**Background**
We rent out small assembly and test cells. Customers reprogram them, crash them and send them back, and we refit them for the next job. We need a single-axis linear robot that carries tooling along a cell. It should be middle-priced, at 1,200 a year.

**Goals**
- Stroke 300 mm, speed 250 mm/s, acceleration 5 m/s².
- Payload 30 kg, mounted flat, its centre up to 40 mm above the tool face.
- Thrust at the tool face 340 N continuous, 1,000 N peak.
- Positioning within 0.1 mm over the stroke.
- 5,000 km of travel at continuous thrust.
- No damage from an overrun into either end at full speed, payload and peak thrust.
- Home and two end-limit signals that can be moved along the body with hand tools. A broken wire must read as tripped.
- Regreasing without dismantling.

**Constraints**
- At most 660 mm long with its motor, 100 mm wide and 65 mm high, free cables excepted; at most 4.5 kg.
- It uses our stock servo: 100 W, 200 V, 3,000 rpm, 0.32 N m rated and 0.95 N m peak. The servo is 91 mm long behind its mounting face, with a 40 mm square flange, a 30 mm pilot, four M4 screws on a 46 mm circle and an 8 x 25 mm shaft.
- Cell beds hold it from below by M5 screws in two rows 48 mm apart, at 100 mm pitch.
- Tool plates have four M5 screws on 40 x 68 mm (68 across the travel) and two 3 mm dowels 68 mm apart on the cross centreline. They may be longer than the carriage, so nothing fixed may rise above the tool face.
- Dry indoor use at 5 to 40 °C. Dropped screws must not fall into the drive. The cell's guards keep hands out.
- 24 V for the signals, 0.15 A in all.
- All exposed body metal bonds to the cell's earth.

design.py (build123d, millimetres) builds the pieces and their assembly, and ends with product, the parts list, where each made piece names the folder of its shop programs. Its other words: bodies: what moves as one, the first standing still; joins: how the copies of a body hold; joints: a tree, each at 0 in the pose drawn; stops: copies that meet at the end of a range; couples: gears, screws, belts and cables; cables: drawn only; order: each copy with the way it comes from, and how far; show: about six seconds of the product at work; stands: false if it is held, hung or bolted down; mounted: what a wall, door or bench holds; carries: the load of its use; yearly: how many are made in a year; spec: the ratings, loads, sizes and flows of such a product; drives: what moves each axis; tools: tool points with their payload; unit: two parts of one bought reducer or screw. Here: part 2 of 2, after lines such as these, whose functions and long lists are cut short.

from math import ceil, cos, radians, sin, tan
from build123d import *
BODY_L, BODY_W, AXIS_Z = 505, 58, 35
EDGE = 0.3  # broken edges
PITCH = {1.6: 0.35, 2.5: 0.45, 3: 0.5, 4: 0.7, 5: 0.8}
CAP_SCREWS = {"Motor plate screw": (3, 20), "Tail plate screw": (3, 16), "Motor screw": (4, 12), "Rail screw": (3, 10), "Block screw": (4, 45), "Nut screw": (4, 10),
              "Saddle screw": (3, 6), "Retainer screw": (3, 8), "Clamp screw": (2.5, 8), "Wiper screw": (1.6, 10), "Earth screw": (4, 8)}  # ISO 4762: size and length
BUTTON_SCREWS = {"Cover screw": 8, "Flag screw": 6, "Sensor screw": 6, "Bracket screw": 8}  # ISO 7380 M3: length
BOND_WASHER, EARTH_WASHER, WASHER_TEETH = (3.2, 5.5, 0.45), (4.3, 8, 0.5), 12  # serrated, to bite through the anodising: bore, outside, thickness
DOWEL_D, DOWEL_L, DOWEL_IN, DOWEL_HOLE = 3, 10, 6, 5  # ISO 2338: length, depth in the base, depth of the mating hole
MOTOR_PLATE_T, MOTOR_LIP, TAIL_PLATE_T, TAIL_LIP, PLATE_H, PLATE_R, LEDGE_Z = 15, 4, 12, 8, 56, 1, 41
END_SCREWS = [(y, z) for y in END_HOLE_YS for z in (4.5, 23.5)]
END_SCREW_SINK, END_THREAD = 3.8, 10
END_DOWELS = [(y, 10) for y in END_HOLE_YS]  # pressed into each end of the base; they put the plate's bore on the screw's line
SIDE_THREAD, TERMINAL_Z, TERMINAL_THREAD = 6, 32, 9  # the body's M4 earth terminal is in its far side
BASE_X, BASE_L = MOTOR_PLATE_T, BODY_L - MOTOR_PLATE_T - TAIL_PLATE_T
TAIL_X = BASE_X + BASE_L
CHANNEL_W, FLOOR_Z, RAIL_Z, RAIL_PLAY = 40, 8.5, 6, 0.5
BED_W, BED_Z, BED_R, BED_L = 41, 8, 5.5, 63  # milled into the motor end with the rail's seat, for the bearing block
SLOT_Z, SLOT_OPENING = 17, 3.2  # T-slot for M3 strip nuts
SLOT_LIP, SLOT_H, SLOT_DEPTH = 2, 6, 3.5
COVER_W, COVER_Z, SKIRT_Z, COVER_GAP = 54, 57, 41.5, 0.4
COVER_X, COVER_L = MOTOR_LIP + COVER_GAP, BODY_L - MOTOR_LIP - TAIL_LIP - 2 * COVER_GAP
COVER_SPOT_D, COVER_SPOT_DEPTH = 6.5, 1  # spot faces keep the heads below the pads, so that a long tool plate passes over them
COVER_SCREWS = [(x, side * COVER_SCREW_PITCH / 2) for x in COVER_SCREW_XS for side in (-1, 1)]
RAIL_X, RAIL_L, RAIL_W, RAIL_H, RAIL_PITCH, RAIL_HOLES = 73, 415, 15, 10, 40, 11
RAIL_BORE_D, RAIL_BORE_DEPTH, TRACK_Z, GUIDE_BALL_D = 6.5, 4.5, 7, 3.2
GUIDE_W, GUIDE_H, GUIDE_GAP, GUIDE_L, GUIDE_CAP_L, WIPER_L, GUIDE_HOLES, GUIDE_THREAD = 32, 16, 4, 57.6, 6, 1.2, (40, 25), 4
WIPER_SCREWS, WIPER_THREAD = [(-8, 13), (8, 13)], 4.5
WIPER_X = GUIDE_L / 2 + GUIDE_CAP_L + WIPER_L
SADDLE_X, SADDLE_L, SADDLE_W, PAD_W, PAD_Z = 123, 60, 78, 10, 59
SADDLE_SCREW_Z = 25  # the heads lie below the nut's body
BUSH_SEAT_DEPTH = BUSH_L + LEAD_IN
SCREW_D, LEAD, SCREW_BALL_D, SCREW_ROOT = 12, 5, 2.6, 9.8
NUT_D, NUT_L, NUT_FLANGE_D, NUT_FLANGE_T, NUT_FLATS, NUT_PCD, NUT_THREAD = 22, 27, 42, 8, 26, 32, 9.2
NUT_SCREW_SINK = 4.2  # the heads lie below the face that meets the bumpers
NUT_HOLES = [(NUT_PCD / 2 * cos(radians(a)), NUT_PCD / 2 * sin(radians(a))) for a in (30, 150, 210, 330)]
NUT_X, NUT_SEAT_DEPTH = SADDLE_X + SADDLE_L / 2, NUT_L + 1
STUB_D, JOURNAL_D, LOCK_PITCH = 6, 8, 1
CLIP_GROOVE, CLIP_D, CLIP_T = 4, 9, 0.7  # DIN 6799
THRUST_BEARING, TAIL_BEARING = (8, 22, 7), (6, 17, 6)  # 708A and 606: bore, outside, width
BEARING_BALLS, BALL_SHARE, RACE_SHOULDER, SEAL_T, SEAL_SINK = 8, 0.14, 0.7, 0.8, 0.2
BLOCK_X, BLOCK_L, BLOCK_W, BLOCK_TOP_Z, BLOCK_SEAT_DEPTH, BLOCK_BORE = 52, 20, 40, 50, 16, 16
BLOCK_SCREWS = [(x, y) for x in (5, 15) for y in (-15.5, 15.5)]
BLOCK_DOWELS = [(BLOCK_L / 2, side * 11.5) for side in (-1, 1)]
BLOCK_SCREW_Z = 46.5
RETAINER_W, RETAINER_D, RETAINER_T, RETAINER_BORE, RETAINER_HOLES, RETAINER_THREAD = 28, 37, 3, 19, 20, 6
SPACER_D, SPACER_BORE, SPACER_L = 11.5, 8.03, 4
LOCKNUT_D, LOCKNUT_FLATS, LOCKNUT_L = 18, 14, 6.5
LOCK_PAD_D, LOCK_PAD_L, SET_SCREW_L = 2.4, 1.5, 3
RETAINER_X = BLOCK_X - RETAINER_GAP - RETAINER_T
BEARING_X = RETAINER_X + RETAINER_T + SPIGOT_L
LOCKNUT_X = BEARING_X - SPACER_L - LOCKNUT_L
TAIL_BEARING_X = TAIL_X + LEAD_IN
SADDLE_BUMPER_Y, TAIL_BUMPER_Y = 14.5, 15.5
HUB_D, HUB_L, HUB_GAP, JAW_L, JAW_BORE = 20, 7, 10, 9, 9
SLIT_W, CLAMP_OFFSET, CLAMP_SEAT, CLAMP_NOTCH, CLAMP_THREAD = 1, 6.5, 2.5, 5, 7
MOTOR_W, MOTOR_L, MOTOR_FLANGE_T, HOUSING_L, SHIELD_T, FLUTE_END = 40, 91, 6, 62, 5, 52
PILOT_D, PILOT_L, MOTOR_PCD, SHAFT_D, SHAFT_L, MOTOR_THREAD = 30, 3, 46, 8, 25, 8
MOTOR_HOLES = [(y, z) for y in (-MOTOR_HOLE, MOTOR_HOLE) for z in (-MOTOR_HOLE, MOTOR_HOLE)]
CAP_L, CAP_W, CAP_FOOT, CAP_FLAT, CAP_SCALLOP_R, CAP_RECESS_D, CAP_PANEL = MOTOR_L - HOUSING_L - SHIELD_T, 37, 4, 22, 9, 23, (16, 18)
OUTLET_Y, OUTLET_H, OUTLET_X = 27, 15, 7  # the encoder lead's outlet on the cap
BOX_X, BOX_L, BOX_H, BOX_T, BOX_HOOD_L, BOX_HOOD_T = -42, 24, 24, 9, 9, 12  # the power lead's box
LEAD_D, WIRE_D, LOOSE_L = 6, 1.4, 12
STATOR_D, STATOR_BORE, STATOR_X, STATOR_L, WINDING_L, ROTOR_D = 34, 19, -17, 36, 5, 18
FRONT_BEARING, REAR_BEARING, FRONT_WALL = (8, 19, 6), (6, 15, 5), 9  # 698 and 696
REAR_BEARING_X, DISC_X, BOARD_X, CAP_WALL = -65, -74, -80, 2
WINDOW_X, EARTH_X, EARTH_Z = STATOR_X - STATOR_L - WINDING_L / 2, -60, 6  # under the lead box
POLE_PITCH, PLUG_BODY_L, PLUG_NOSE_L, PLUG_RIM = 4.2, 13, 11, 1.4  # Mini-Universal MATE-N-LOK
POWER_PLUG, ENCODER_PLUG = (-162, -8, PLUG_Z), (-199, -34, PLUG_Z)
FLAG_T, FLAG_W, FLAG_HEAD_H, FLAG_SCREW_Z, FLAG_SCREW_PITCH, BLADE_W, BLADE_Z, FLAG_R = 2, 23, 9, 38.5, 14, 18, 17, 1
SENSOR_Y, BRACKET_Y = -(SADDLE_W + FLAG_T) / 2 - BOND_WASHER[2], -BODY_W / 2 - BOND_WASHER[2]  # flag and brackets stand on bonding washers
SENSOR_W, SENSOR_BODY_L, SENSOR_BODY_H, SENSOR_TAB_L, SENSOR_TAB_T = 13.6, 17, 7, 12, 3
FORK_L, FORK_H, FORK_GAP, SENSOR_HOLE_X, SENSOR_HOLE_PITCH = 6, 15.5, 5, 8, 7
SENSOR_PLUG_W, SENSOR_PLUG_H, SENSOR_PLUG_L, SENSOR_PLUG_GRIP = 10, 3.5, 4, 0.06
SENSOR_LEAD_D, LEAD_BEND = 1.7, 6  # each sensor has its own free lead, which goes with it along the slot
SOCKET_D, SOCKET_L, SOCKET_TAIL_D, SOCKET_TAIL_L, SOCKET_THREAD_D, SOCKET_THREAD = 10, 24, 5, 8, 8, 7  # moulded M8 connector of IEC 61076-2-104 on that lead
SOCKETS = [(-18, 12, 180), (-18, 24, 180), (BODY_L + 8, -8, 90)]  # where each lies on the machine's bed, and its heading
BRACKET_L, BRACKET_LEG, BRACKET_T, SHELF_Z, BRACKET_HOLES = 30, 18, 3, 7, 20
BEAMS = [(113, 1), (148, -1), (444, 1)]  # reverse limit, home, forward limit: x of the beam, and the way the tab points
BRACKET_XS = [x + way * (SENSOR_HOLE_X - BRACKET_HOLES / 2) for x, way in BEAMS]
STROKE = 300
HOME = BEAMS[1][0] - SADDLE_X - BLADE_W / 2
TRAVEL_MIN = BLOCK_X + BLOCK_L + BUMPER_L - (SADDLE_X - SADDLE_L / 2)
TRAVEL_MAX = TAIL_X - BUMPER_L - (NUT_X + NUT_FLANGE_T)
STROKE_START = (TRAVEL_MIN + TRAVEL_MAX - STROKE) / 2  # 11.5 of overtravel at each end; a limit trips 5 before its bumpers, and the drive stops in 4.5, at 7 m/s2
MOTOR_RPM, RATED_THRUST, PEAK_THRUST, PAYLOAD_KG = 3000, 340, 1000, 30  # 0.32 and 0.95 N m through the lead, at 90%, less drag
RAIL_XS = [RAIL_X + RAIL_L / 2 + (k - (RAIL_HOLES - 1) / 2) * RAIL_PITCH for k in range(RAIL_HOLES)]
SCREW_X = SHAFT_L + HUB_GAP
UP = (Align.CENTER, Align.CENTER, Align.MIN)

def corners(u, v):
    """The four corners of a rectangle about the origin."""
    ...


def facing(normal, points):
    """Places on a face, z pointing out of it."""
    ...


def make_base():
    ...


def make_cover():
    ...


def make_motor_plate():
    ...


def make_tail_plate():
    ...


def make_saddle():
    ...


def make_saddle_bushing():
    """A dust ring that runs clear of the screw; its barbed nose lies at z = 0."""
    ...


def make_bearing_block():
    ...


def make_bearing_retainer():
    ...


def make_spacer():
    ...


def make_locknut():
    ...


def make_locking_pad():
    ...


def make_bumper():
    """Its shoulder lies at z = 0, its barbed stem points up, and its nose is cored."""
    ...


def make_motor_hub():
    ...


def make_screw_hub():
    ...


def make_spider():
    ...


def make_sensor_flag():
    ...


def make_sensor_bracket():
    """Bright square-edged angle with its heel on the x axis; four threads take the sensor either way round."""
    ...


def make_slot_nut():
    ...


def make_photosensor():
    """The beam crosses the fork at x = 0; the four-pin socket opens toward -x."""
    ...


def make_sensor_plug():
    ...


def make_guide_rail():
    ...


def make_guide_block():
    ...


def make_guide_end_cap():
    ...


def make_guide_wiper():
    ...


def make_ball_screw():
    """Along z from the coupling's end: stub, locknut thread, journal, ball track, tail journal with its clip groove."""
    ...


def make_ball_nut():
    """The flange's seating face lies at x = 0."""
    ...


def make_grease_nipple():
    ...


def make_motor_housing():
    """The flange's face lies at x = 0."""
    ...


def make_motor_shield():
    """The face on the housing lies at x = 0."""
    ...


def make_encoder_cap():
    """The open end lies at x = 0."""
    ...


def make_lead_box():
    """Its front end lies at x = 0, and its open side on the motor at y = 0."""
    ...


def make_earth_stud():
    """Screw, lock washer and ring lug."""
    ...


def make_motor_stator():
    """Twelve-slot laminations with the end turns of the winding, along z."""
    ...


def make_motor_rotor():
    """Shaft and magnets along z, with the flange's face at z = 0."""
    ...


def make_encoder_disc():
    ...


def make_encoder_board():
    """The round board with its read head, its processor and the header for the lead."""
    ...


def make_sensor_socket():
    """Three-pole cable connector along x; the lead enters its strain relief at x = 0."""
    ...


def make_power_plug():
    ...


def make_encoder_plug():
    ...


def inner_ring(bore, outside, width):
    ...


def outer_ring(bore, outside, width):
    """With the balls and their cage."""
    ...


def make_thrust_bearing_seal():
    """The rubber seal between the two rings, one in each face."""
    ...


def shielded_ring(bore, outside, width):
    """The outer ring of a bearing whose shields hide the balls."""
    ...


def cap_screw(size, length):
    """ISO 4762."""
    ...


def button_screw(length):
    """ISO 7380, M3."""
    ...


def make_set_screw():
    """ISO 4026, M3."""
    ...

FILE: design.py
def serrated_washer(bore, outside, thickness):
    """As it lies under a tightened head."""
    with BuildPart() as washer:
        with BuildSketch():
            Circle(outside / 2)
            Circle(bore / 2, mode=Mode.SUBTRACT)
            with PolarLocations(outside / 2, WASHER_TEETH):
                Rectangle((outside - bore) / 2, thickness / 2, mode=Mode.SUBTRACT)
        extrude(amount=thickness)
    return washer.part


def make_dowel():
    with BuildPart() as dowel:
        Cylinder(DOWEL_D / 2, DOWEL_L, align=UP)
        chamfer(dowel.edges().filter_by(GeomType.CIRCLE), EDGE)
    return dowel.part


def make_tail_clip():
    with BuildPart() as clip:
        with BuildSketch():
            Circle(CLIP_D / 2)
            Circle(CLIP_GROOVE / 2, mode=Mode.SUBTRACT)
            Rectangle(CLIP_D, 0.7 * CLIP_GROOVE, align=(Align.MIN, Align.CENTER), mode=Mode.SUBTRACT)
        extrude(amount=CLIP_T)
    return clip.part


# ---------------------------------------------------------------- assembly

def on_axis(x, way=1, turn=0):
    """A place on the screw's axis, z along it toward the tail (way 1) or the motor (-1)."""
    return Pos(x, 0, AXIS_Z) * Rot(0, 90 * way, 0) * Rot(0, 0, turn)


if __name__ == "__main__":
    dowel, bumper, bracket, slot_nut, sensor, sensor_plug = make_dowel(), make_bumper(), make_sensor_bracket(), make_slot_nut(), make_photosensor(), make_sensor_plug()
    end_cap, wiper, seal, washer = make_guide_end_cap(), make_guide_wiper(), make_thrust_bearing_seal(), serrated_washer(*BOND_WASHER)
    thrust_inner, thrust_outer = inner_ring(*THRUST_BEARING), outer_ring(*THRUST_BEARING)
    screws = {name: cap_screw(*size) for name, size in CAP_SCREWS.items()} | {name: button_screw(length) for name, length in BUTTON_SCREWS.items()}
    motor_hub_at, screw_hub_at = on_axis(SHAFT_L - HUB_L, 1, 90), on_axis(SCREW_X + HUB_L, -1, 180)
    clamp_at = Pos(-CLAMP_OFFSET, CLAMP_SEAT, HUB_L / 2) * Rot(-90, 0, 0)
    sensors_at = [Pos(x, SENSOR_Y, SHELF_Z) * Rot(0, 0, 90 - 90 * way) for x, way in BEAMS]
    lock_x, lock_z = LOCKNUT_X + LOCKNUT_L / 2, AXIS_Z + JOURNAL_D / 2
    motor_end_at = facing((-1, 0, 0), [(END_SCREW_SINK, y, z) for y, z in END_SCREWS])
    tail_end_at = facing((1, 0, 0), [(BODY_L - END_SCREW_SINK, y, z) for y, z in END_SCREWS])
    cover_at, on_washer = [Pos(x, y, COVER_Z - COVER_SPOT_DEPTH) for x, y in COVER_SCREWS], Pos(0, 0, BOND_WASHER[2])
    terminal_at = Location((MOTOR_PLATE_T / 2, BODY_W / 2, TERMINAL_Z), (-90, 0, 0))
    assembly = Compound(children=[
        Location((BASE_X, 0, 0)) * make_base(),  # Base-1
        Location((COVER_X, 0, 0)) * make_cover(),  # Cover-1
        Location((0, 0, 0)) * make_motor_plate(),  # Motor plate-1
        Location((BODY_L, 0, 0), (0, 0, 180)) * make_tail_plate(),  # Tail plate-1
        *[Pos(BLOCK_X + x, y, BED_Z - DOWEL_IN) * dowel for x, y in BLOCK_DOWELS],  # Dowel
        *[at * dowel for at in facing((-1, 0, 0), [(BASE_X + DOWEL_IN, y, z) for y, z in END_DOWELS])],  # Dowel
        *[at * dowel for at in facing((1, 0, 0), [(TAIL_X - DOWEL_IN, y, z) for y, z in END_DOWELS])],  # Dowel
        *[at * washer for at in motor_end_at + tail_end_at + cover_at],  # Bonding washer
        *[at * on_washer * screws["Motor plate screw"] for at in motor_end_at],  # Motor plate screw
        *[at * on_washer * screws["Tail plate screw"] for at in tail_end_at],  # Tail plate screw
        *[at * on_washer * screws["Cover screw"] for at in cover_at],  # Cover screw
        terminal_at * serrated_washer(*EARTH_WASHER),  # Earth washer-1
        terminal_at * Pos(0, 0, EARTH_WASHER[2]) * screws["Earth screw"],  # Earth screw-1

        Location((RAIL_X, 0, RAIL_Z)) * make_guide_rail(),  # Guide rail-1
        *[Pos(x, 0, RAIL_Z + RAIL_H - RAIL_BORE_DEPTH) * screws["Rail screw"] for x in RAIL_XS],  # Rail screw
        Location((SADDLE_X, 0, RAIL_Z)) * make_guide_block(),  # Guide block-1
        *[Pos(SADDLE_X + side * (GUIDE_L + GUIDE_CAP_L) / 2, 0, RAIL_Z) * end_cap for side in (-1, 1)],  # Guide end cap
        *[Pos(SADDLE_X + side * (WIPER_X - WIPER_L / 2), 0, RAIL_Z) * wiper for side in (-1, 1)],  # Guide wiper
        *[Location((SADDLE_X + side * WIPER_X, y, RAIL_Z + z), (0, 90 * side, 0)) * screws["Wiper screw"] for side in (-1, 1) for y, z in WIPER_SCREWS],  # Wiper screw
        Location((SADDLE_X, 0, 0)) * make_saddle(),  # Saddle-1
        *[Pos(SADDLE_X + x, y, SADDLE_SCREW_Z) * screws["Saddle screw"] for x, y in corners(*GUIDE_HOLES)],  # Saddle screw
        on_axis(SADDLE_X - SADDLE_L / 2 + BUSH_SEAT_DEPTH, -1) * make_saddle_bushing(),  # Saddle bushing-1
        Location((NUT_X, 0, AXIS_Z)) * make_ball_nut(),  # Ball nut-1
        *[at * screws["Nut screw"] for at in facing((1, 0, 0), [(NUT_X + NUT_FLANGE_T - NUT_SCREW_SINK, y, AXIS_Z + z) for y, z in NUT_HOLES])],  # Nut screw
        Location((NUT_X + NUT_FLANGE_T / 2, NUT_FLANGE_D / 2, AXIS_Z), (-90, 0, 0)) * make_grease_nipple(),  # Grease nipple-1

        on_axis(SCREW_X) * make_ball_screw(),  # Ball screw-1
        Location((BLOCK_X, 0, 0)) * make_bearing_block(),  # Bearing block-1
        *[Pos(BLOCK_X + x, y, BLOCK_SCREW_Z) * screws["Block screw"] for x, y in BLOCK_SCREWS],  # Block screw
        *[on_axis(BEARING_X + k * THRUST_BEARING[2]) * thrust_inner for k in (0, 1)],  # Thrust bearing inner
        *[on_axis(BEARING_X + k * THRUST_BEARING[2]) * thrust_outer for k in (0, 1)],  # Thrust bearing outer
        *[on_axis(BEARING_X + k * THRUST_BEARING[2] + way * (SEAL_SINK + SEAL_T / 2)) * seal for k, way in ((0, 1), (1, -1), (1, 1), (2, -1))],  # Thrust bearing seal
        on_axis(RETAINER_X) * make_bearing_retainer(),  # Bearing retainer-1
        *[on_axis(RETAINER_X, -1) * Pos(u, v) * screws["Retainer screw"] for u, v in corners(RETAINER_HOLES, RETAINER_HOLES)],  # Retainer screw
        on_axis(BEARING_X - SPACER_L) * make_spacer(),  # Spacer-1
        on_axis(LOCKNUT_X, 1, 135) * make_locknut(),  # Locknut-1
        Location((lock_x, 0, lock_z)) * make_locking_pad(),  # Locking pad-1
        Location((lock_x, 0, lock_z + LOCK_PAD_L + SET_SCREW_L)) * make_set_screw(),  # Set screw-1
        on_axis(TAIL_BEARING_X) * inner_ring(*TAIL_BEARING),  # Tail bearing inner-1
        on_axis(TAIL_BEARING_X) * shielded_ring(*TAIL_BEARING),  # Tail bearing outer-1
        on_axis(TAIL_BEARING_X + TAIL_BEARING[2]) * make_tail_clip(),  # Tail clip-1
        *[Pos(0, side * SADDLE_BUMPER_Y) * on_axis(SADDLE_X - SADDLE_L / 2) * bumper for side in (-1, 1)],  # Bumper
        *[Pos(0, side * TAIL_BUMPER_Y) * on_axis(TAIL_X) * bumper for side in (-1, 1)],  # Bumper

        motor_hub_at * make_motor_hub(),  # Motor hub-1
        screw_hub_at * make_screw_hub(),  # Screw hub-1
        on_axis(SHAFT_L + HUB_GAP / 2, 1, 45) * make_spider(),  # Spider-1
        *[at * clamp_at * screws["Clamp screw"] for at in (motor_hub_at, screw_hub_at)],  # Clamp screw

        Location((0, 0, AXIS_Z)) * make_motor_housing(),  # Motor housing-1
        Location((-HOUSING_L, 0, AXIS_Z)) * make_motor_shield(),  # Motor shield-1
        Location((-HOUSING_L - SHIELD_T, 0, AXIS_Z)) * make_encoder_cap(),  # Encoder cap-1
        Location((BOX_X, -MOTOR_W / 2, AXIS_Z)) * make_lead_box(),  # Lead box-1
        Location((EARTH_X, -MOTOR_W / 2, AXIS_Z + EARTH_Z), (90, 0, 0)) * make_earth_stud(),  # Earth stud-1
        on_axis(STATOR_X, -1) * make_motor_stator(),  # Motor stator-1
        on_axis(0) * make_motor_rotor(),  # Motor rotor-1
        on_axis(-FRONT_WALL) * inner_ring(*FRONT_BEARING),  # Front bearing inner-1
        on_axis(-FRONT_WALL) * outer_ring(*FRONT_BEARING),  # Front bearing outer-1
        on_axis(REAR_BEARING_X) * inner_ring(*REAR_BEARING),  # Rear bearing inner-1
        on_axis(REAR_BEARING_X) * outer_ring(*REAR_BEARING),  # Rear bearing outer-1
        on_axis(DISC_X) * make_encoder_disc(),  # Encoder disc-1
        on_axis(BOARD_X) * make_encoder_board(),  # Encoder board-1
        *[on_axis(-MOTOR_FLANGE_T, -1) * Pos(z, y) * screws["Motor screw"] for y, z in MOTOR_HOLES],  # Motor screw
        Location(POWER_PLUG) * make_power_plug(),  # Power plug-1
        Location(ENCODER_PLUG) * make_encoder_plug(),  # Encoder plug-1

        *[Location((SADDLE_X + side * FLAG_SCREW_PITCH / 2, -SADDLE_W / 2, FLAG_SCREW_Z), (90, 0, 0)) * washer for side in (-1, 1)],  # Bonding washer
        Location((SADDLE_X, SENSOR_Y + FLAG_T / 2, FLAG_SCREW_Z), (90, 0, 0)) * make_sensor_flag(),  # Sensor flag-1
        *[Location((SADDLE_X + side * FLAG_SCREW_PITCH / 2, SENSOR_Y - FLAG_T / 2, FLAG_SCREW_Z), (90, 0, 0)) * screws["Flag screw"] for side in (-1, 1)],  # Flag screw
        *[Location((x, SLOT_LIP - BODY_W / 2, SLOT_Z), (-90, 0, 0)) * slot_nut for x in BRACKET_XS],  # Slot nut
        *[Location((x + side * BRACKET_HOLES / 2, -BODY_W / 2, SLOT_Z), (90, 0, 0)) * washer for x in BRACKET_XS for side in (-1, 1)],  # Bonding washer
        *[Location((x, BRACKET_Y, SHELF_Z - BRACKET_T), (0, 0, 180)) * bracket for x in BRACKET_XS],  # Sensor bracket
        *[Location((x + side * BRACKET_HOLES / 2, BRACKET_Y - BRACKET_T, SLOT_Z), (90, 0, 0)) * screws["Bracket screw"] for x in BRACKET_XS for side in (-1, 1)],  # Bracket screw
        *[at * sensor for at in sensors_at],  # Photosensor
        *[at * Pos(-SENSOR_BODY_L, 0, 0) * sensor_plug for at in sensors_at],  # Sensor plug
        *[at * Pos(SENSOR_HOLE_X, side * SENSOR_HOLE_PITCH / 2, SENSOR_TAB_T) * screws["Sensor screw"] for at in sensors_at for side in (-1, 1)],  # Sensor screw
        *[Location((x, y, SOCKET_D / 2), (0, 0, heading)) * make_sensor_socket() for x, y, heading in SOCKETS],  # Sensor socket
    ])


def copies(name, last, first=1):
    return [f"{name}-{k}" for k in range(first, last + 1)]


def made(name, material, finish):
    return {name: {"folder": name.lower().replace(" ", "_"), "material": material, "finish": finish}}


def screw_entry(name, standard):
    return {"bought": standard, "finish": "zinc steel" if name in ("Motor screw", "Flag screw", "Sensor screw", "Earth screw") else "blackened steel"}


def thread(size, start, end, male=False, pitch=None):
    return {"male": male, "d": size, "pitch": pitch or PITCH[size], "from": start, "to": end}


def put(names, way, travel):
    return {"put": names, "from": way, "travel": travel}


def cable(d, finish, points):
    """Each point is (x, y, z), or (x, y, z, direction)."""
    return {"d": d, "finish": finish, "through": [["frame", point[:3], *point[3:]] for point in points]}


def from_plug(points):
    """The same way, run from its far end."""
    return [(*point[:3], *([-v for v in way] for way in point[3:])) for point in reversed(points)]


def fan_out(plug_at, columns):
    """For each pole of a plug, the way of its loose core from the end of the lead's sheath."""
    x, y, z = plug_at
    poles = [((column - (columns - 1) / 2) * POLE_PITCH, row * POLE_PITCH / 2) for row in (1, -1) for column in range(columns)]
    return [[(x + LOOSE_L, y + 0.4 * u, z + 0.4 * v, MOTOR_END), (x, y + u, z + v, MOTOR_END)] for u, v in poles]


def sensor_lead(beam, way, socket, lane):
    """From a sensor's plug down to the machine's bed, along the foot of the wall and round the nearer end plate to its connector."""
    x, y, heading = socket
    start, run = beam - way * (SENSOR_BODY_L + SENSOR_PLUG_L), 1 if x > beam else -1
    low, high, foot, along = SENSOR_LEAD_D / 2, SHELF_Z + SENSOR_BODY_H / 2, -BODY_W / 2 - (lane + 1) * SENSOR_LEAD_D, [run, 0, 0]
    corner, radius = BODY_L if run > 0 else SENSOR_LEAD_D, LEAD_BEND + lane * SENSOR_LEAD_D
    bight = [(start - way * LEAD_BEND, (SENSOR_Y + foot) / 2, (high + low) / 2), (start, foot, low, along)]
    slope = [(start + run * 5 * LEAD_BEND, foot, low, along)]
    across = [(corner - radius, side, low, FAR_SIDE) for side in (foot + radius, y - 2 * LEAD_BEND)]
    return [(start, SENSOR_Y, high, [-way, 0, 0]), *(bight if run == way else slope), (corner, foot, low, along), *(across if run < 0 else []),
            (x, y, SOCKET_D / 2, [round(cos(radians(heading))), round(sin(radians(heading))), 0])]


MOTOR = "AC servo motor 200 V 100 W, 0.32 N m, 3000 rpm, 40 mm frame, with 17-bit encoder and leads"
GUIDE = "linear guide, miniature size 15, 415 mm rail with extra long block (MLL15: C 8.37 kN, C0 13.6 kN, static pitch 122, roll 105, yaw 102 N m)"
COUPLING = "backlash-free jaw coupling 20 x 24 with clamp hubs, bores 8 and 6, 92 Shore A, 3 N m, offset to 0.13"
BALL_SCREW = "rolled ball screw 12 x 5 C7 with flanged nut and finished ends, efficiency at least 90%"
SENSOR = "slot photosensor, 5 mm slot, with 4-pole socket, 24 V 35 mA"
THRUST, TAIL = "angular contact ball bearing 708A 8x22x7 with non-contact seals, greased for life", "deep-groove ball bearing 606-ZZ 6x17x6"
ABOVE, NEAR_SIDE, FAR_SIDE, MOTOR_END, TAIL_END = [0, 0, 1], [0, -1, 0], [0, 1, 0], [-1, 0, 0], [1, 0, 0]
POWER_LEAD = [(BOX_X - 4, -(MOTOR_W + BOX_T) / 2, AXIS_Z, TAIL_END), (BOX_X, -(MOTOR_W + BOX_T) / 2, AXIS_Z, TAIL_END), (-30, -28, 33), (-30, -38, 28),
              (-44, -43, 24), (-57, -40, 22), (-73, -29, 17), (-95, -19, 11), (-121, -12, 6)]
ENCODER_LEAD = [(CAP_L - MOTOR_L - OUTLET_X, -15, AXIS_Z, NEAR_SIDE), (CAP_L - MOTOR_L - OUTLET_X, -OUTLET_Y - 2, AXIS_Z, NEAR_SIDE), (-72, -43, 34), (-76, -53, 32),
                (-85, -55, 28), (-94, -48, 24), (-106, -35, 19), (-118, -27, 13), (-136, -28, 8), (-157, -33, 5)]
PHASE_ENDS = [[(WINDOW_X, -16, AXIS_Z + k * WIRE_D, NEAR_SIDE)] for k in (-1, 0, 1)]
EARTH_END = [(EARTH_X + 7, -MOTOR_W / 2 - 1.2, AXIS_Z + EARTH_Z)]
LANES = [1, 0, 0]  # the place of each sensor lead, counted outward from the wall
GUIDE_CARRIAGE = ["Guide block-1", *copies("Guide end cap", 2), *copies("Guide wiper", 2)]
THRUST_PAIR = [[f"Thrust bearing inner-{k}", f"Thrust bearing outer-{k}", *copies("Thrust bearing seal", 2 * k, 2 * k - 1)] for k in (1, 2)]
MOTOR_TURNING = ["Motor rotor-1", "Front bearing inner-1", "Rear bearing inner-1", "Encoder disc-1"]
MOTOR_FIXED = ["Motor housing-1", "Motor shield-1", "Encoder cap-1", "Lead box-1", "Earth stud-1", "Motor stator-1", "Front bearing outer-1", "Rear bearing outer-1", "Encoder board-1"]

product = {
    "name": "Single-axis ball screw robot",
    "yearly": 1200,
    "pieces": {
        **made("Base", "aluminium 6063-T6", "aluminium"),
        **made("Cover", "aluminium 6063-T6", "aluminium"),
        **made("Motor plate", "aluminium 6061-T6", "aluminium"),
        **made("Tail plate", "aluminium 6061-T6", "aluminium"),
        **made("Saddle", "aluminium 6061-T6", "aluminium"),
        **made("Saddle bushing", "acetal (POM)", "black plastic"),
        **made("Bearing block", "aluminium 6061-T6", "black anodised aluminium"),
        **made("Bearing retainer", "free-cutting steel 11SMnPb30", "blackened steel"),
        **made("Spacer", "free-cutting steel 11SMnPb30", "blackened steel"),
        **made("Locknut", "free-cutting steel 11SMnPb30", "blackened steel"),
        **made("Locking pad", "brass C360", "brass"),
        **made("Bumper", "TPU", "black rubber"),
        **made("Sensor flag", "structural steel S355", "#62625e paint"),
        **made("Sensor bracket", "mild steel S235", "#62625e paint"),
        **made("Slot nut", "steel DC01", "zinc steel"),
        "Guide rail": {"bought": GUIDE, "finish": "steel", "grams": 445},
        "Guide block": {"bought": GUIDE, "finish": "steel", "grams": 114,
                        "threads": [thread(3, [x, y, GUIDE_H], [x, y, GUIDE_H - GUIDE_THREAD]) for x, y in corners(*GUIDE_HOLES)]
                        + [thread(1.6, [way * GUIDE_L / 2, y, z], [way * (GUIDE_L / 2 - WIPER_THREAD), y, z]) for way in (-1, 1) for y, z in WIPER_SCREWS]},
        "Guide end cap": {"bought": GUIDE, "finish": "black plastic", "grams": 3},
        "Guide wiper": {"bought": GUIDE, "finish": "dark grey plastic", "grams": 1},
        "Ball screw": {"bought": BALL_SCREW, "finish": "steel", "grams": 340,
                       "threads": [thread(JOURNAL_D, [0, 0, HUB_L], [0, 0, LOCKNUT_X + LOCKNUT_L + 2 - SCREW_X], True, LOCK_PITCH)]},
        "Ball nut": {"bought": BALL_SCREW, "finish": "steel", "grams": 105,
                     "threads": [thread(3, [NUT_FLANGE_T / 2, NUT_FLANGE_D / 2, 0], [NUT_FLANGE_T / 2, NUT_FLANGE_D / 2 - 5, 0])]},
        "Grease nipple": {"bought": "grease nipple M3", "finish": "brass", "grams": 1, "threads": [thread(3, [0, 0, 0], [0, 0, -4], True)]},
        # A matched pair, back to back and preloaded by the locknut; each race is drawn with two shoulders
        "Thrust bearing inner": {"bought": THRUST, "finish": "steel", "grams": 3},
        "Thrust bearing outer": {"bought": THRUST, "finish": "steel", "grams": 9},
        "Thrust bearing seal": {"bought": THRUST, "material": "rubber NBR", "finish": "black rubber"},
        **{name: {"bought": COUPLING, "finish": "aluminium", "grams": 6,
                  "threads": [thread(2.5, [-CLAMP_OFFSET, -SLIT_W / 2, HUB_L / 2], [-CLAMP_OFFSET, -SLIT_W / 2 - CLAMP_THREAD, HUB_L / 2])]} for name in ("Motor hub", "Screw hub")},
        "Spider": {"bought": COUPLING, "material": "TPU", "finish": "#c0281e plastic", "grams": 1.4},
        "Tail bearing inner": {"bought": TAIL, "finish": "steel", "grams": 2},
        "Tail bearing outer": {"bought": TAIL, "finish": "steel", "grams": 4},
        "Motor housing": {"bought": MOTOR, "finish": "aluminium", "grams": 105},
        "Motor shield": {"bought": MOTOR, "finish": "aluminium", "grams": 22},
        "Encoder cap": {"bought": MOTOR, "finish": "black plastic", "grams": 20},
        "Lead box": {"bought": MOTOR, "finish": "black plastic", "grams": 5},
        "Earth stud": {"bought": MOTOR, "finish": "brass", "grams": 0.7},
        "Motor stator": {"bought": MOTOR, "finish": "copper", "grams": 195},
        "Motor rotor": {"bought": MOTOR, "finish": "steel", "grams": 95},
        "Front bearing inner": {"bought": MOTOR, "finish": "steel", "grams": 2},
        "Front bearing outer": {"bought": MOTOR, "finish": "steel", "grams": 5},
        "Rear bearing inner": {"bought": MOTOR, "finish": "steel", "grams": 1},
        "Rear bearing outer": {"bought": MOTOR, "finish": "steel", "grams": 3},
        "Encoder disc": {"bought": MOTOR, "finish": "chrome", "grams": 2},
        "Encoder board": {"bought": MOTOR, "finish": "green plastic", "grams": 5},
        "Power plug": {"bought": "4-pole plug 172167-1 for three phases and earth, 600 V 9 A", "finish": "#f2efe2 plastic", "grams": 3},
        "Encoder plug": {"bought": "6-pole plug 172168-1", "finish": "#f2efe2 plastic", "grams": 4},
        "Photosensor": {"bought": SENSOR, "finish": "black plastic", "grams": 2.7},
        "Sensor plug": {"bought": "keyed 4-pole sensor plug, mode pin bridged to plus for light-on", "finish": "#f2efe2 plastic", "grams": 0.5},
        "Sensor socket": {"bought": "moulded M8 3-pole cable plug, 30 V 3 A", "finish": "black plastic", "grams": 5},
        "Bonding washer": {"bought": "serrated contact washer M3", "finish": "zinc steel"},
        "Earth washer": {"bought": "serrated lock washer M4, DIN 6798 A", "finish": "zinc steel"},
        "Dowel": {"bought": f"ISO2338 {DOWEL_D}x{DOWEL_L}"},
        "Tail clip": {"bought": f"DIN6799 {CLIP_GROOVE}"},
        "Set screw": {"bought": f"ISO4026 M3x{SET_SCREW_L}"},
        **{name: screw_entry(name, f"ISO4762 M{size}x{length}") for name, (size, length) in CAP_SCREWS.items()},
        **{name: screw_entry(name, f"ISO7380 M3x{length}") for name, length in BUTTON_SCREWS.items()},
    },
    "bodies": {
        "frame": ["Base-1"],
        "carriage": ["Saddle-1", "Saddle bushing-1", *GUIDE_CARRIAGE, "Ball nut-1", "Grease nipple-1", "Sensor flag-1", *copies("Bonding washer", 14, 13), *copies("Bumper", 2),
                     *copies("Saddle screw", 4), *copies("Nut screw", 4), *copies("Flag screw", 2), *copies("Wiper screw", 4)],
        # Rotor and screw turn as one body, though the spider between them gives a little
        "spindle": ["Ball screw-1", *copies("Thrust bearing inner", 2), "Spacer-1", "Locknut-1", "Locking pad-1", "Set screw-1", "Tail bearing inner-1", "Tail clip-1",
                    "Screw hub-1", "Spider-1", "Motor hub-1", *copies("Clamp screw", 2), *MOTOR_TURNING],
    },
    "joins": [
        *[[name, "Base-1", "press"] for name in copies("Dowel", 6)],
        *[[name, "Saddle-1", "press"] for name in copies("Bumper", 2)],
        *[[name, "Tail plate-1", "press"] for name in copies("Bumper", 4, 3)],
        *[[f"Sensor plug-{k}", f"Photosensor-{k}", "press"] for k in (1, 2, 3)],  # the connector's own friction lock, undone by hand
        ["Saddle bushing-1", "Saddle-1", "snap"],
        ["Tail bearing inner-1", "Ball screw-1", "press"],
        ["Screw hub-1", "Ball screw-1", "clamp"],
        ["Motor hub-1", "Motor rotor-1", "clamp"],
    ],
    "joints": [
        {"name": "travel", "type": "slide", "on": "frame", "moves": "carriage", "at": [SADDLE_X, 0, RAIL_Z + TRACK_Z], "axis": TAIL_END, "range": [TRAVEL_MIN, TRAVEL_MAX]},
        {"name": "screw", "type": "hinge", "on": "frame", "moves": "spindle", "at": [BEARING_X + THRUST_BEARING[2], 0, AXIS_Z], "axis": TAIL_END},
    ],
    "stops": [{"joint": "travel", "at": TRAVEL_MIN, "between": ["Bumper-1", "Bearing block-1"]},
              {"joint": "travel", "at": TRAVEL_MAX, "between": ["Ball nut-1", "Bumper-3"]}],
    "couples": [{"follows": "screw", "drive": "travel", "ratio": -360 / LEAD, "between": ["Ball screw-1", "Ball nut-1"], "unit": True}],
    "drives": [{"joint": "travel", "by": ["Motor stator-1", "Motor rotor-1"], "rated": RATED_THRUST, "peak": PEAK_THRUST, "speed": MOTOR_RPM / 60 * LEAD, "brake": False}],
    "tools": [{"on": "Saddle-1", "at": [SADDLE_X, 0, PAD_Z], "payload_kg": PAYLOAD_KG}],
    # Supply rails, all from the control cabinet, which is not part of the robot:
    #   200 V three-phase from the servo drive, 1.1 A rated, 3.3 A peak; 5 V, 0.15 A from the drive's encoder port; 24 V, 0.15 A from the I/O supply.
    # Motor: drive outputs U, V, W and earth, by the 4-pole plug (9 A) and the power lead (4 x 0.5 mm2), into the lead box. There is no brake or fan.
    #   A 6 A breaker lies ahead of the drive, whose overload trip guards the winding. Earth ends on the motor's stud.
    # Body: the machine's earth lead goes under the M4 terminal on the motor plate. The seats of terminal, motor, end plates, rail, bearing block and saddle
    #   are masked from the anodising and join metal to metal; serrated washers under their screws bond both plates and the cover.
    #   The same washers lie between the sensor brackets and the base, and between the flag and the saddle.
    # Encoder: the drive's encoder port, by the 6-pole plug and the shielded lead (5 V, 0 V, data pair, shield), to the header on the encoder's board.
    # Reverse limit, home and forward limit: the drive's inputs NOT, HOME and POT. 24 V, 0 V and the output reach each sensor
    #   by its own M8 connector, three-core lead and keyed plug, outside the body.
    #   Each plug bridges the fourth pole, the mode pin, to 24 V, so that a sensor conducts while its beam is clear and a broken lead reads as tripped.
    # Stop button: in the cabinet, on the drive's safe torque off inputs and its mains contactor.
    "cables": [
        cable(LEAD_D, "black rubber", [*POWER_LEAD, (POWER_PLUG[0] + LOOSE_L, *POWER_PLUG[1:], MOTOR_END)]),
        cable(LEAD_D, "black rubber", [*ENCODER_LEAD, (ENCODER_PLUG[0] + LOOSE_L, *ENCODER_PLUG[1:], MOTOR_END)]),
        # The cores lie side by side in their sheaths; they are drawn on the centre lines
        *[cable(WIRE_D, f"{colour} plastic", from_plug(start + POWER_LEAD + end))
          for colour, start, end in zip(("white", "black", "red", "green-yellow"), [*PHASE_ENDS, EARTH_END], fan_out(POWER_PLUG, 2))],
        *[cable(WIRE_D, "light grey plastic", from_plug(ENCODER_LEAD + end)) for end in fan_out(ENCODER_PLUG, 3)[:5]],
        *[cable(SENSOR_LEAD_D, "light grey plastic", sensor_lead(*beam, socket, lane)) for beam, socket, lane in zip(BEAMS, SOCKETS, LANES)],
    ],
    "order": [
        {"put": ["Base-1"]},
        put(copies("Dowel", 2), ABOVE, 30),
        put(copies("Dowel", 4, 3), MOTOR_END, 15),
        put(["Slot nut-2"], MOTOR_END, 170),
        put(["Slot nut-1"], MOTOR_END, 135),
        put(copies("Dowel", 6, 5), TAIL_END, 15),
        put(["Slot nut-3"], TAIL_END, 80),
        put(copies("Bonding washer", 20, 15), NEAR_SIDE, 10),
        put(copies("Sensor bracket", 3), NEAR_SIDE, 20),
        put(copies("Bracket screw", 6), NEAR_SIDE, 30),
        put(copies("Photosensor", 3), NEAR_SIDE, 25),
        put(copies("Sensor screw", 6), ABOVE, 30),
        put(["Guide rail-1"], ABOVE, 30),
        put(copies("Rail screw", RAIL_HOLES), ABOVE, 35),
        {"group": "support", "steps": [
            {"put": ["Bearing block-1"]},
            put(THRUST_PAIR[1], MOTOR_END, 25),
            put(THRUST_PAIR[0], MOTOR_END, 20),
            put(["Bearing retainer-1"], MOTOR_END, 10),
            put(copies("Retainer screw", 4), MOTOR_END, 15)]},
        put(["@support"], ABOVE, 30),
        put(copies("Block screw", 4), ABOVE, 60),
        # The guide block is bought with its caps, wipers and their screws fitted
        {"group": "slide", "steps": [
            {"put": GUIDE_CARRIAGE},
            put(copies("Wiper screw", 2), MOTOR_END, 15),
            put(copies("Wiper screw", 4, 3), TAIL_END, 15),
            put(["Saddle-1"], ABOVE, 15),
            put(copies("Saddle screw", 4), ABOVE, 45),
            put(["Saddle bushing-1"], MOTOR_END, 20),
            put(copies("Bumper", 2), MOTOR_END, 15)]},
        {"group": "drive", "steps": [
            {"put": ["Ball screw-1", "Ball nut-1"]},
            put(["Grease nipple-1"], FAR_SIDE, 10),
            put(["@slide"], MOTOR_END, 135),
            put(copies("Nut screw", 4), TAIL_END, 370),  # the pilot centres the nut, so they are tightened for good on the bench, with the nut run to the tail end of the track
            put(["Tail bearing inner-1", "Tail bearing outer-1"], TAIL_END, 15),
            put(["Tail clip-1"], ABOVE, 30)]},
        put(["@drive"], TAIL_END, 470),
        put(["Spacer-1"], MOTOR_END, 45),
        put(["Locknut-1"], MOTOR_END, 40),
        put(["Locking pad-1"], ABOVE, 25),
        put(["Set screw-1"], ABOVE, 25),
        put(["Screw hub-1", "Spider-1", "Motor hub-1"], MOTOR_END, 30),  # up to the stub's shoulder
        put(["Clamp screw-2"], NEAR_SIDE, 60),
        {"group": "tail", "steps": [{"put": ["Tail plate-1"]}, put(copies("Bumper", 4, 3), MOTOR_END, 15)]},
        put(["@tail"], TAIL_END, 30),
        put(copies("Bonding washer", 8, 5), TAIL_END, 10),
        put(copies("Tail plate screw", 4), TAIL_END, 25),
        put(["Motor plate-1"], MOTOR_END, 15),
        put(copies("Bonding washer", 4), MOTOR_END, 10),
        put(copies("Motor plate screw", 4), MOTOR_END, 30),
        put(["Earth washer-1"], FAR_SIDE, 15),
        put(["Earth screw-1"], FAR_SIDE, 20),
        put(MOTOR_FIXED + MOTOR_TURNING, MOTOR_END, 35),
        *[{"put": [f"Motor screw-{k}"], "path": [[-15, 0, 0], [0, y, z]]} for k, (y, z) in enumerate(MOTOR_HOLES, 1)],
        put(["Clamp screw-1"], ABOVE, 35),  # last, so that no thrust is locked into the motor's shaft
        put(["Power plug-1", "Encoder plug-1"], MOTOR_END, 20),  # they come on the motor's leads
        *[put([f"Sensor plug-{k}"], [-way, 0, 0], 12) for k, (x, way) in enumerate(BEAMS, 1)],
        put(copies("Sensor socket", 2), MOTOR_END, 50),  # each comes on its plug's lead, as a tested cord
        put(["Sensor socket-3"], TAIL_END, 20),
        put(copies("Bonding washer", 14, 13), NEAR_SIDE, 10),
        put(["Sensor flag-1"], ABOVE, 50),
        put(copies("Flag screw", 2), NEAR_SIDE, 20),
        put(["Cover-1"], ABOVE, 30),
        put(copies("Bonding washer", 12, 9), ABOVE, 10),
        put(copies("Cover screw", 4), ABOVE, 15),
    ],
    "show": [{"move": {"travel": HOME}, "seconds": 0.5}, {"move": {"travel": STROKE_START + STROKE}, "seconds": 2},
             *[{"move": {"travel": STROKE_START + STROKE * k / 3}, "seconds": 1} for k in (2, 1)], {"move": {"travel": 0}, "seconds": 1.5}],
    "carries": [{"on": ["Saddle-1"], "newtons": round(PAYLOAD_KG * 9.81)}],
    "stands": False,  # it is bolted into a machine, whose guards keep hands from the carriage and the open side slots
    "mounted": ["Base-1"],
    "spec": {
        "grams": 3700,
        "volts": 200, "watts": 100,
        "mates": [["Motor plate-1", f"PCD {MOTOR_PCD}"], ["Saddle-1", "M5"], ["Base-1", "M5"]],
        "loads": [{"on": "Saddle-1", "newtons": PEAK_THRUST, "way": MOTOR_END, "at": [SADDLE_X, 0, PAD_Z]}],
    },
}
